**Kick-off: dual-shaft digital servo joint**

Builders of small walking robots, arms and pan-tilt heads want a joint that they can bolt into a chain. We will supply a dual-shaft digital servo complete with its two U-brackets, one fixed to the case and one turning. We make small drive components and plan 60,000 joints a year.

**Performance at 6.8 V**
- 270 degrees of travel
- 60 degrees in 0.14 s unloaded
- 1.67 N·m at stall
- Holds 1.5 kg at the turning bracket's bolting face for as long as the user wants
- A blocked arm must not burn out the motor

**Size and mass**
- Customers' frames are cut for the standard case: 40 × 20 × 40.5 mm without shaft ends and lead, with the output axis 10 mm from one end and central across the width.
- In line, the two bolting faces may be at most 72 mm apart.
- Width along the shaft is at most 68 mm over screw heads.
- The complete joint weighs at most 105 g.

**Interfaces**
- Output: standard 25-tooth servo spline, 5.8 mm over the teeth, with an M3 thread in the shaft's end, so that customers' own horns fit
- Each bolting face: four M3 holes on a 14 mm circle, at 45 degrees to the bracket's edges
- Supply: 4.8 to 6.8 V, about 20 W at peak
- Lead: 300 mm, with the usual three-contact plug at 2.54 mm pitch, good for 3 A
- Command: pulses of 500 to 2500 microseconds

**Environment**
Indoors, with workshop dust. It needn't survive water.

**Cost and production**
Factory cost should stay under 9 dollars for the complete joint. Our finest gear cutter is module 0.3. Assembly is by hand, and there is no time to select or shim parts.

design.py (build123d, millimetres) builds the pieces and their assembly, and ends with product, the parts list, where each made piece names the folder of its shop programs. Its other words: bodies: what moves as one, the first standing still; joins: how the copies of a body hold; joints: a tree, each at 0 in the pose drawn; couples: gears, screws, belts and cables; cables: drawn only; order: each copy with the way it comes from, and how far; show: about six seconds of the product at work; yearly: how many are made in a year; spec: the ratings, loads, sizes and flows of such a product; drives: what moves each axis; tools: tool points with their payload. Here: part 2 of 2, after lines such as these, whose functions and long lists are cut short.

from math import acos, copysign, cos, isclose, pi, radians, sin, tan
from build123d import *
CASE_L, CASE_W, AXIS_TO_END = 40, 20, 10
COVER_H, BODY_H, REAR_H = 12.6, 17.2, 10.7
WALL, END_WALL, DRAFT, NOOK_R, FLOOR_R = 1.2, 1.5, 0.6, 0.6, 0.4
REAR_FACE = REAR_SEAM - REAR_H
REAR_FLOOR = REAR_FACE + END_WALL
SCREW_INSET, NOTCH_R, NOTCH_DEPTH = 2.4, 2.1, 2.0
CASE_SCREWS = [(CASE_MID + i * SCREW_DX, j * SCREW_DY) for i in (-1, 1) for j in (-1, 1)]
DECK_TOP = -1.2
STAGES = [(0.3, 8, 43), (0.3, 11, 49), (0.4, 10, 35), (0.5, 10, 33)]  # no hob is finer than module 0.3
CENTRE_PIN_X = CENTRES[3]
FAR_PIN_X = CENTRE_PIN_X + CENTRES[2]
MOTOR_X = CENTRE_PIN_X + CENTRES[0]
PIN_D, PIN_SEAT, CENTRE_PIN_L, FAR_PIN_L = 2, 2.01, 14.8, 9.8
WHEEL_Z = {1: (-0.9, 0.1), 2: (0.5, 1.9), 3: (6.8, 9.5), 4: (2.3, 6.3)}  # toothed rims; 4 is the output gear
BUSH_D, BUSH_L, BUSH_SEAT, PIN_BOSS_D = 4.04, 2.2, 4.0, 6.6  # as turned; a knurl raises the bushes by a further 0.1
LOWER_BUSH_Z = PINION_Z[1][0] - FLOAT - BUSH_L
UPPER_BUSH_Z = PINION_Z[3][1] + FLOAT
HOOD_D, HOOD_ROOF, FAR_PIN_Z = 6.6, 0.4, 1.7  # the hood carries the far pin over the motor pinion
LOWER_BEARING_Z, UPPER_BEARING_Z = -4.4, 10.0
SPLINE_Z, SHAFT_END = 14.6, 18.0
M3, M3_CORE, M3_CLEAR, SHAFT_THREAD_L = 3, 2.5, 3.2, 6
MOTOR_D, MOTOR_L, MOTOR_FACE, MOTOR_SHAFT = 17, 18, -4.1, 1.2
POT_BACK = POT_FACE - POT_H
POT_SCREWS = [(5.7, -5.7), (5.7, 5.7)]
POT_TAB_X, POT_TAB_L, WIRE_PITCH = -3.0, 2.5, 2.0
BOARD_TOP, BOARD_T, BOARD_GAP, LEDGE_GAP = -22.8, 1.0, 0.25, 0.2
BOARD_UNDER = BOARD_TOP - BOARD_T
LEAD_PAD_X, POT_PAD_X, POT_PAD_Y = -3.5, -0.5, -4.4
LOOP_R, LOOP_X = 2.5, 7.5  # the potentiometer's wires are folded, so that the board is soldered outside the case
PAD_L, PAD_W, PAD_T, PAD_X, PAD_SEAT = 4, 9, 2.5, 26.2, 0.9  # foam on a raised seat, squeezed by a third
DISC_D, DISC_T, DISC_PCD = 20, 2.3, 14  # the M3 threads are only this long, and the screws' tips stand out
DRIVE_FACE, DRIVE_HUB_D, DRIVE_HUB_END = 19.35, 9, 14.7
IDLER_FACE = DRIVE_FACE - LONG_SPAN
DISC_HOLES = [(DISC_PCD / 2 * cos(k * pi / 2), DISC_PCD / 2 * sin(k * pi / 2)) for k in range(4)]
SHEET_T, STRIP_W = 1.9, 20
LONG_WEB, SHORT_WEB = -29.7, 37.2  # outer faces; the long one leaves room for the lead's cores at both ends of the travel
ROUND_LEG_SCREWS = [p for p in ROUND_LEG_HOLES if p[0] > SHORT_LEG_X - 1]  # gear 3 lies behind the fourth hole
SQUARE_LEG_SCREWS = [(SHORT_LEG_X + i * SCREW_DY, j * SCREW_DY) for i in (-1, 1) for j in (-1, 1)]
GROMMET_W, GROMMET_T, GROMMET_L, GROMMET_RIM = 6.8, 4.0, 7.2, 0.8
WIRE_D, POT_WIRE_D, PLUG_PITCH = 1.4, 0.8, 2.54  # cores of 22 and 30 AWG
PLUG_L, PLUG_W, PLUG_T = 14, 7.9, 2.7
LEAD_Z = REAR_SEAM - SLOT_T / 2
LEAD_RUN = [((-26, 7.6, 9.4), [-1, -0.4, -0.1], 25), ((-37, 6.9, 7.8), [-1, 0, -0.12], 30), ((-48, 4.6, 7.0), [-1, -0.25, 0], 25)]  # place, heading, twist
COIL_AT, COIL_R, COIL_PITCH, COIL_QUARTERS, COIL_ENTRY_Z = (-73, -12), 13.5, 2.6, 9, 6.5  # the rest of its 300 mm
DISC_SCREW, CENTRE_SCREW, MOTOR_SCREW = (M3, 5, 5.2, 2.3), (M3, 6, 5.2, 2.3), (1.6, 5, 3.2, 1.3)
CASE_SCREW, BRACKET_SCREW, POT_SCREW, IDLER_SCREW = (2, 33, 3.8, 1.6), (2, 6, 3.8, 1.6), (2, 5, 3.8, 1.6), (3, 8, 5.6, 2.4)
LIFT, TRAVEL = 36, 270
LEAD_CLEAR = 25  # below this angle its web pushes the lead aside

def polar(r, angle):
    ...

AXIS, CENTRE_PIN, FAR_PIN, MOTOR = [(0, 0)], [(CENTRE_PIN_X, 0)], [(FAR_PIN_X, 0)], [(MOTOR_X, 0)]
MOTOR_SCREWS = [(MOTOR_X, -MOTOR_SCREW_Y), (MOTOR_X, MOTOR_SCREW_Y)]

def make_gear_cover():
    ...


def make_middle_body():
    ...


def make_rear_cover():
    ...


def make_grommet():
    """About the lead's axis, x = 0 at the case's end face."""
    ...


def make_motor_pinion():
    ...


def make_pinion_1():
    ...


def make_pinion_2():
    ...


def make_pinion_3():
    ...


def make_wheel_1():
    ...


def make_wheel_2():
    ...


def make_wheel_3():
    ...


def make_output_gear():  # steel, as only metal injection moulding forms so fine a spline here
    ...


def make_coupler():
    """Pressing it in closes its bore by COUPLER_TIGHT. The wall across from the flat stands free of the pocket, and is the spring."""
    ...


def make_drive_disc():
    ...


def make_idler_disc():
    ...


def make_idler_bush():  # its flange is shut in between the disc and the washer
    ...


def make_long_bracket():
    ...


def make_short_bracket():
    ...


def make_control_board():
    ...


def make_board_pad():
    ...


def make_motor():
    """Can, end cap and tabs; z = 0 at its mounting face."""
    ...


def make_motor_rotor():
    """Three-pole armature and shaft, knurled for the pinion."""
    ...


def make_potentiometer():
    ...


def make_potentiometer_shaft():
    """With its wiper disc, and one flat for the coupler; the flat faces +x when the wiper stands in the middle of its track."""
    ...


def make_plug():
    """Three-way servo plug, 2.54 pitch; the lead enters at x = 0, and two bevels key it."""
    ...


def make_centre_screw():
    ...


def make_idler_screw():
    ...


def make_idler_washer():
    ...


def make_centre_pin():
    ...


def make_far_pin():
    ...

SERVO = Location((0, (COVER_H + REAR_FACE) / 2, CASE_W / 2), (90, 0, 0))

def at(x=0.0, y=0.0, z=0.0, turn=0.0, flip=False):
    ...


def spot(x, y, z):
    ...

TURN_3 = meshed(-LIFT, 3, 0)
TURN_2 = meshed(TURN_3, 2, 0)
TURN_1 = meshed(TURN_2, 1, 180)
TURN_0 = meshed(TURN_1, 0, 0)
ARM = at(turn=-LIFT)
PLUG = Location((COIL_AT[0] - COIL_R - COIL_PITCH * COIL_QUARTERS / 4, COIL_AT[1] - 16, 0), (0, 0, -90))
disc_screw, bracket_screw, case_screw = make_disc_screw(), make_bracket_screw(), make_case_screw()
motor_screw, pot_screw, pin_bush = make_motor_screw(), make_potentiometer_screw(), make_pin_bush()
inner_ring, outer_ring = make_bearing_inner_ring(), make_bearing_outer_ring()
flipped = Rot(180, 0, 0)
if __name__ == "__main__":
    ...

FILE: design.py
    assembly = Compound(children=[
        SERVO * make_middle_body(),  # Middle body-1
        SERVO * make_gear_cover(),  # Gear cover-1
        SERVO * make_rear_cover(),  # Rear cover-1
        *[at(x, y, COVER_H - NOTCH_DEPTH) * case_screw for x, y in CASE_SCREWS],  # Case screw
        at(MOTOR_X, 0, MOTOR_FACE) * make_motor(),  # Motor-1
        at(MOTOR_X, 0, MOTOR_FACE, TURN_0) * make_motor_rotor(),  # Motor rotor-1
        *[at(x, y, DECK_TOP) * motor_screw for x, y in MOTOR_SCREWS],  # Motor screw
        at(MOTOR_X, turn=TURN_0) * make_motor_pinion(),  # Motor pinion-1
        at(CENTRE_PIN_X, turn=TURN_1) * make_wheel_1(),  # First wheel-1
        at(CENTRE_PIN_X, turn=TURN_1) * make_pinion_1(),  # First pinion-1
        at(FAR_PIN_X, turn=TURN_2) * make_wheel_2(),  # Second wheel-1
        at(FAR_PIN_X, turn=TURN_2) * make_pinion_2(),  # Second pinion-1
        at(CENTRE_PIN_X, turn=TURN_3) * make_wheel_3(),  # Third wheel-1
        at(CENTRE_PIN_X, turn=TURN_3) * make_pinion_3(),  # Third pinion-1
        ARM * make_output_gear(),  # Output gear-1
        at(CENTRE_PIN_X, 0, LOWER_BUSH_Z + BUSH_L, flip=True) * pin_bush,  # Pin bush-1
        at(CENTRE_PIN_X, 0, UPPER_BUSH_Z) * pin_bush,  # Pin bush-2
        at(CENTRE_PIN_X, 0, LOWER_BUSH_Z) * make_centre_pin(),  # Centre pin-1
        at(FAR_PIN_X, 0, FAR_PIN_Z) * make_far_pin(),  # Far pin-1
        *[at(z=z) * inner_ring for z in (LOWER_BEARING_Z, UPPER_BEARING_Z)],  # Bearing inner ring
        *[at(z=z) * outer_ring for z in (LOWER_BEARING_Z, UPPER_BEARING_Z)],  # Bearing outer ring
        ARM * make_coupler(),  # Coupler-1
        SERVO * make_potentiometer(),  # Potentiometer-1
        ARM * make_potentiometer_shaft(),  # Potentiometer shaft-1
        *[at(x, y, POT_BACK, flip=True) * pot_screw for x, y in POT_SCREWS],  # Potentiometer screw
        at(z=BOARD_UNDER) * make_control_board(),  # Control board-1
        at(PAD_X, 0, REAR_FLOOR + PAD_SEAT) * make_board_pad(),  # Board pad-1
        at(-AXIS_TO_END, 0, LEAD_Z) * make_grommet(),  # Grommet-1
        PLUG * make_plug(),  # Plug-1
        ARM * make_drive_disc(),  # Drive disc-1
        at(0, 0, DRIVE_FACE, -LIFT) * make_centre_screw(),  # Centre screw-1
        ARM * make_idler_disc(),  # Idler disc-1
        ARM * make_idler_bush(),  # Idler bush-1
        at(z=IDLER_FACE, flip=True) * make_idler_washer(),  # Idler washer-1
        at(z=IDLER_FACE - 0.5, flip=True) * make_idler_screw(),  # Idler screw-1
        SERVO * make_short_bracket(),  # Short bracket-1
        *[at(x, y, COVER_H + SHEET_T) * bracket_screw for x, y in ROUND_LEG_SCREWS],  # Bracket screw
        *[at(x, y, REAR_FACE - SHEET_T, flip=True) * bracket_screw for x, y in SQUARE_LEG_SCREWS],  # Bracket screw
        ARM * make_long_bracket(),  # Long bracket-1
        *[ARM * Pos(x, y, DRIVE_FACE + SHEET_T) * disc_screw for x, y in DISC_HOLES],  # Disc screw
        *[ARM * Pos(x, y, IDLER_FACE - SHEET_T) * flipped * disc_screw for x, y in DISC_HOLES],  # Disc screw
    ])


def copies(name, first, last):
    return [f"{name}-{k}" for k in range(first, last + 1)]


def made(folder, material, finish):
    return {"folder": folder, "material": material, "finish": finish}


def screw(name, sizes, pitch, finish):
    return {"bought": name, "material": "bolt steel 23MnB4", "finish": finish,
            "threads": [{"male": True, "d": sizes[0], "pitch": pitch, "from": [0, 0, 0], "to": [0, 0, -sizes[1]]}]}


def machine_screw(sizes, pitch, finish):
    return screw(f"cross recessed pan head screw M{sizes[0]}x{sizes[1]}, head {sizes[2]}, with thread-locking patch", sizes, pitch, finish)


def forming_screw(sizes, pitch, finish):
    return screw(f"thread-forming screw for plastics {sizes[0]}x{sizes[1]}, cross recessed pan head, flat end", sizes, -pitch, finish)


def hardened_pin(length):
    return {"bought": f"needle roller {PIN_D}x{length}, hardened and ground 0 to 0.005 under", "material": "bearing steel 100Cr6", "finish": "steel"}


def tapped(places, z0, z1):
    return [{"male": False, "d": M3, "pitch": 0.5, "from": [x, y, z0], "to": [x, y, z1]} for x, y in places]


def put(way, travel, *names):
    return {"put": list(names), "from": way, "travel": travel}


def group(name, first, *steps):
    return {"group": name, "steps": [{"put": first}, *steps]}


def lead_core(k):
    """The way of one core of the lead, from its pad to the plug; k is 1, 0 or -1 from the top."""
    way = [(spot(LEAD_PAD_X, k * WIRE_PITCH, BOARD_TOP - 0.4), FRONT),
           (spot(WALL + GROMMET_RIM + 0.1 - AXIS_TO_END, k * WIRE_D, LEAD_Z), [-1, 0, 0]),
           (spot(-AXIS_TO_END - GROMMET_L, k * WIRE_D, LEAD_Z), [-1, 0, 0])]
    for (x, y, z), heading, twist in LEAD_RUN:
        way.append(([x, y - k * WIRE_D * sin(radians(twist)), z + k * WIRE_D * cos(radians(twist))], heading))
    for quarter in range(COIL_QUARTERS + 1):
        angle, height = (quarter + 1) * pi / 2, max(COIL_ENTRY_Z - 2 * quarter, 1.5 * WIRE_D + 0.05)
        x, y = polar(COIL_R + COIL_PITCH * quarter / 4, angle)
        way.append(([COIL_AT[0] + x, COIL_AT[1] + y, height + k * WIRE_D], [-sin(angle), cos(angle), 0]))
    way.append((list((PLUG * Pos(1.5, k * PLUG_PITCH, PLUG_T / 2)).position), FRONT))
    return [["frame", point, heading] for point, heading in way]


def potentiometer_wire(k):
    """The way of one wire, from its tab through a fold to its pad; k is 1, 0 or -1 from the top."""
    tab_y, pad_y, fold_y, start = k * WIRE_PITCH, POT_PAD_Y + k * WIRE_PITCH, POT_PAD_Y + k * POT_WIRE_D, POT_BACK - POT_TAB_L + 0.6
    way = [(spot(POT_TAB_X, tab_y, start), BACK),
           (spot(POT_TAB_X + LOOP_R, tab_y, start - LOOP_R), [1, 0, 0]),
           (spot(LOOP_X - LOOP_R, (tab_y + fold_y) / 2, start - LOOP_R), [1, 0, -0.7]),
           (spot(LOOP_X, fold_y, start - 2 * LOOP_R), BACK),
           (spot(LOOP_X - LOOP_R, fold_y, start - 3 * LOOP_R), [-1, 0, 0]),
           (spot(POT_PAD_X + LOOP_R, pad_y, start - 3 * LOOP_R), [-1, 0, 0]),
           (spot(POT_PAD_X, pad_y, BOARD_TOP - 0.4), BACK)]
    return [["frame", point, heading] for point, heading in way]


FRONT, BACK = [0, -1, 0], [0, 1, 0]  # toward the gear cover, toward the rear cover
VOLTS, STALL_AMPS, MOTOR_OHMS, MOTOR_STALL, PEAK = 6.8, 3.27, 1.78, 9.1, 1.67  # the motor's stall in mN m, the joint's peak in N m
MOTOR_NAME = f"brushed DC motor 1718, three-pole, knurled shaft 1.2, {VOLTS} V, 21800 rpm, {MOTOR_OHMS} ohm, at stall chopped to {STALL_AMPS:g} A 20 W and {MOTOR_STALL} mN m"
POT_NAME = "servo potentiometer 5k, 300 degree track, free turning, D shaft"
BEARING_NAME = "ball bearing MR106ZZ 6x10x3"

product = {
    "name": "Dual-shaft servo joint",
    "yearly": 60000,
    "pieces": {
        "Middle body": made("middle_body", "PA6-GF30", "black plastic"),
        "Gear cover": made("gear_cover", "PA6-GF30", "black plastic"),
        "Rear cover": made("rear_cover", "PA6-GF30", "black plastic"),
        "Grommet": made("grommet", "TPE", "black rubber"),
        "Motor pinion": made("motor_pinion", "brass C360", "brass"),
        "First wheel": made("first_wheel", "aluminium 7075-T6", "aluminium"),
        "First pinion": made("first_pinion", "alloy steel 42CrMo4", "steel"),
        "Second wheel": made("second_wheel", "aluminium 7075-T6", "grey anodised aluminium"),
        "Second pinion": made("second_pinion", "alloy steel 42CrMo4", "steel"),
        "Third wheel": made("third_wheel", "aluminium 7075-T6", "grey anodised aluminium"),
        "Third pinion": made("third_pinion", "case-hardening steel 16MnCr5", "steel"),
        "Output gear": made("output_gear", "alloy steel 42CrMo4", "steel") | {"threads": tapped(AXIS, SHAFT_END, SHAFT_END - SHAFT_THREAD_L)},
        "Pin bush": made("pin_bush", "brass C360", "brass"),
        "Coupler": made("coupler", "acetal (POM)", "white plastic"),
        "Control board": made("control_board", "FR4", "green"),
        "Board pad": made("board_pad", "foam", "black foam"),
        "Drive disc": made("drive_disc", "aluminium 6061-T6", "anodised aluminium") | {"threads": tapped(DISC_HOLES, DRIVE_FACE, DRIVE_FACE - DISC_T)},
        "Idler disc": made("idler_disc", "aluminium 6061-T6", "anodised aluminium") | {"threads": tapped(DISC_HOLES, IDLER_FACE, IDLER_FACE + DISC_T)},
        "Idler bush": made("idler_bush", "acetal (POM)", "black plastic"),
        "Short bracket": made("short_bracket", "aluminium 5052-H32", "anodised aluminium"),
        "Long bracket": made("long_bracket", "aluminium 5052-H32", "anodised aluminium"),
        "Motor": {"bought": MOTOR_NAME, "finish": "zinc steel", "grams": 13, "threads": [
            {"male": False, "d": 1.6, "pitch": 0.35, "from": [0, y, 0], "to": [0, y, -3]} for _, y in MOTOR_SCREWS]},
        "Motor rotor": {"bought": MOTOR_NAME, "finish": "steel", "grams": 6},
        "Potentiometer": {"bought": POT_NAME, "finish": "#2f6b3c plastic", "grams": 1.2},
        "Potentiometer shaft": {"bought": POT_NAME, "finish": "steel", "grams": 0.7},
        "Bearing inner ring": {"bought": BEARING_NAME, "finish": "steel", "grams": 0.25},
        "Bearing outer ring": {"bought": BEARING_NAME, "finish": "steel", "grams": 0.45},
        "Centre pin": hardened_pin(CENTRE_PIN_L),
        "Far pin": hardened_pin(FAR_PIN_L),
        "Plug": {"bought": "servo plug JR, 3 contacts at 2.54 mm, 3 A, crimped on a 300 mm lead of 22 AWG", "finish": "black plastic", "grams": 0.6},
        "Case screw": forming_screw(CASE_SCREW, 0.8, "blackened steel"),
        "Bracket screw": forming_screw(BRACKET_SCREW, 0.8, "chrome"),
        "Potentiometer screw": forming_screw(POT_SCREW, 0.8, "zinc steel"),
        "Motor screw": machine_screw(MOTOR_SCREW, 0.35, "zinc steel"),
        "Disc screw": machine_screw(DISC_SCREW, 0.5, "blackened steel"),
        "Centre screw": machine_screw(CENTRE_SCREW, 0.5, "blackened steel"),
        "Idler screw": forming_screw(IDLER_SCREW, 1.3, "zinc steel"),
        "Idler washer": {"bought": "ISO7089 M3"},
    },
    # The two gear pins are not joined: blind holes shut them in at both ends. The inner rings are slip fits between shoulders.
    "bodies": {
        "frame": ["Middle body-1"],
        "arm": ["Long bracket-1", "Output gear-1", "Coupler-1", "Potentiometer shaft-1", "Bearing inner ring-1", "Bearing inner ring-2",
                "Drive disc-1", "Centre screw-1", "Idler disc-1", "Idler bush-1", *copies("Disc screw", 1, 8)],
        "gear 3": ["Third wheel-1", "Third pinion-1"],
        "gear 2": ["Second wheel-1", "Second pinion-1"],
        "gear 1": ["First wheel-1", "First pinion-1"],
        "rotor": ["Motor rotor-1", "Motor pinion-1"],
    },
    "joins": [
        ["Motor pinion-1", "Motor rotor-1", "press"],
        ["First pinion-1", "First wheel-1", "press"],
        ["Second pinion-1", "Second wheel-1", "press"],
        ["Third pinion-1", "Third wheel-1", "press"],
        ["Pin bush-1", "Middle body-1", "press"],
        ["Pin bush-2", "Gear cover-1", "press"],
        ["Bearing outer ring-1", "Middle body-1", "press"],
        ["Bearing outer ring-2", "Gear cover-1", "press"],
        ["Coupler-1", "Output gear-1", "press"],
        ["Idler bush-1", "Idler disc-1", "press"],
        ["Control board-1", "Motor-1", "solder"],
        ["Board pad-1", "Rear cover-1", "glue"],  # self-adhesive
    ],
    "joints": [
        {"name": "J1", "type": "hinge", "on": "frame", "moves": "arm", "at": spot(0, 0, UPPER_BEARING_Z), "axis": BACK,
         "range": [-TRAVEL / 2 - LIFT, TRAVEL / 2 - LIFT]},  # the controller's; the web would meet the case 5.4 degrees further on
        {"name": "gear 3", "type": "hinge", "on": "frame", "moves": "gear 3", "at": spot(CENTRE_PIN_X, 0, WHEEL_Z[4][1]), "axis": BACK},
        {"name": "gear 2", "type": "hinge", "on": "frame", "moves": "gear 2", "at": spot(FAR_PIN_X, 0, WHEEL_Z[3][0]), "axis": BACK},
        {"name": "gear 1", "type": "hinge", "on": "frame", "moves": "gear 1", "at": spot(CENTRE_PIN_X, 0, WHEEL_Z[2][0]), "axis": BACK},
        {"name": "rotor", "type": "hinge", "on": "frame", "moves": "rotor", "at": spot(MOTOR_X, 0, MOTOR_FACE), "axis": BACK},
    ],
    "couples": [
        {"follows": "gear 3", "drive": "J1", "ratio": -STAGES[3][2] / STAGES[3][1], "between": ["Third pinion-1", "Output gear-1"]},
        {"follows": "gear 2", "drive": "gear 3", "ratio": -STAGES[2][2] / STAGES[2][1], "between": ["Second pinion-1", "Third wheel-1"]},
        {"follows": "gear 1", "drive": "gear 2", "ratio": -STAGES[1][2] / STAGES[1][1], "between": ["First pinion-1", "Second wheel-1"]},
        {"follows": "rotor", "drive": "gear 1", "ratio": -STAGES[0][2] / STAGES[0][1], "between": ["Motor pinion-1", "First wheel-1"]},
    ],
    # Speed: 21800 rpm / 276.5 gives 0.127 s for 60 degrees. Rated: an estimate, 30% of peak.
    "drives": [{"joint": "J1", "by": ["Motor-1", "Motor rotor-1"], "rated": 0.5, "peak": PEAK, "speed": 473, "brake": False}],
    "tools": [{"on": "Long bracket-1", "at": list((ARM * Pos(LONG_WEB, 0, (IDLER_FACE + DRIVE_FACE) / 2)).position), "payload_kg": 1.5}],
    # Rails: V+ comes from the host at 4.8 to 6.8 V, 3 A at stall, by the red core, and returns by the brown one; 3.3 V, 5 mA, comes from U2 on the board.
    # Motor: bridge Q1 to Q4, each gate on its own pin of controller U1; its two tabs are soldered through the board.
    # Shunt R8 gives U1 the motor's current: U1 chops it to 3.27 A, and holds duty times current to 3 A, which is what the plug carries.
    # After 2 s of stall, or the same heat from a lesser overload, U1 holds it to 1.0 A.
    # Potentiometer: 3.3 V, ground and wiper to U1 by three wires. Command: 500 to 2500 us pulses to U1 by the orange core.
    # It has no brake, fuse or stop button: the host cuts V+.
    "cables": [*[{"d": WIRE_D, "finish": colour, "through": lead_core(k)} for k, colour in ((1, "#5a2d26 plastic"), (0, "#c01c24 plastic"), (-1, "#e07a1e plastic"))],
               *[{"d": POT_WIRE_D, "finish": colour, "through": potentiometer_wire(k)} for k, colour in ((1, "black plastic"), (0, "white plastic"), (-1, "red plastic"))]],
    "order": [
        group("motor", ["Motor-1", "Motor rotor-1"], put(FRONT, 5, "Motor pinion-1")),
        group("first gear", ["First wheel-1"], put(FRONT, 5, "First pinion-1")),
        group("second gear", ["Second wheel-1"], put(FRONT, 5, "Second pinion-1")),
        group("third gear", ["Third pinion-1"], put(FRONT, 5, "Third wheel-1")),
        group("output", ["Output gear-1"], put(BACK, 5, "Coupler-1")),
        group("front", ["Gear cover-1"], put(BACK, 15, "Pin bush-2"), put(BACK, 15, "Bearing inner ring-2", "Bearing outer ring-2")),
        group("rear", ["Rear cover-1"], put(FRONT, 12, "Board pad-1")),
        group("idler", ["Idler disc-1"], put(BACK, 8, "Idler bush-1")),
        {"put": ["Middle body-1"]},
        put(FRONT, 10, "Pin bush-1", "Far pin-1"),
        put(FRONT, 10, "Bearing inner ring-1", "Bearing outer ring-1"),
        put(BACK, 28, "@motor"),
        put(FRONT, 12, *copies("Motor screw", 1, 2)),
        put(BACK, 34, "Potentiometer-1", "Potentiometer shaft-1"),
        put(BACK, 24, *copies("Potentiometer screw", 1, 2)),
        put(FRONT, 12, "Centre pin-1"),
        put(FRONT, 14, "@first gear"),
        put(FRONT, 14, "@second gear"),
        put(FRONT, 18, "@output"),  # its notch toward the motor, onto the potentiometer's flat
        put(FRONT, 18, "@third gear"),
        put(FRONT, 20, "@front"),
        put(BACK, 10, "Grommet-1"),
        put([0, 0, 1], 10, "Plug-1"),  # its lead is threaded through the grommet before that goes in
        put(BACK, 6, "Control board-1"),  # its six wires are soldered first, outside the case; the motor's tabs last
        put(BACK, 12, "@rear"),
        put(FRONT, 38, *copies("Case screw", 1, 4)),
        put(FRONT, 6, "Drive disc-1"),  # pushed on with its dot at the shaft's notch
        put(BACK, 8, "@idler"),
        put([1, 0, 0], 24, "Short bracket-1"),
        put(FRONT, 14, *copies("Bracket screw", 1, 3)),
        put(BACK, 14, *copies("Bracket screw", 4, 7)),
        put([-cos(radians(LIFT)), 0, sin(radians(LIFT))], 26, "Long bracket-1"),
        put(FRONT, 8, *copies("Disc screw", 1, 4)),
        put(BACK, 8, *copies("Disc screw", 5, 8)),
        put(FRONT, 10, "Centre screw-1"),
        put(BACK, 6, "Idler washer-1"),
        put(BACK, 12, "Idler screw-1"),
        # Last, a jig sets the long bracket in line and at both ends of its travel, and U1 stores the three wiper readings, told to over the signal core.
    ],
    "show": [{"move": {"J1": 90 - LIFT}, "seconds": 1.0}, {"move": {"J1": TRAVEL / 2 - LIFT}, "seconds": 1.0}, {"move": {"J1": LEAD_CLEAR - LIFT}, "seconds": 2.0},
             {"move": {"J1": 90 - LIFT}, "seconds": 1.2}, {"move": {"J1": 0}, "seconds": 0.8}],
    "spec": {"grams": 93, "volts": VOLTS, "watts": 20,
             "work": [{"drive": "rotor", "by": "motor", "out": "J1", "travel": TRAVEL, "newtons": 1000 * PEAK, "rated": MOTOR_STALL}],
             "loads": [{"joint": "J1", "newton_metres": PEAK}]},
}
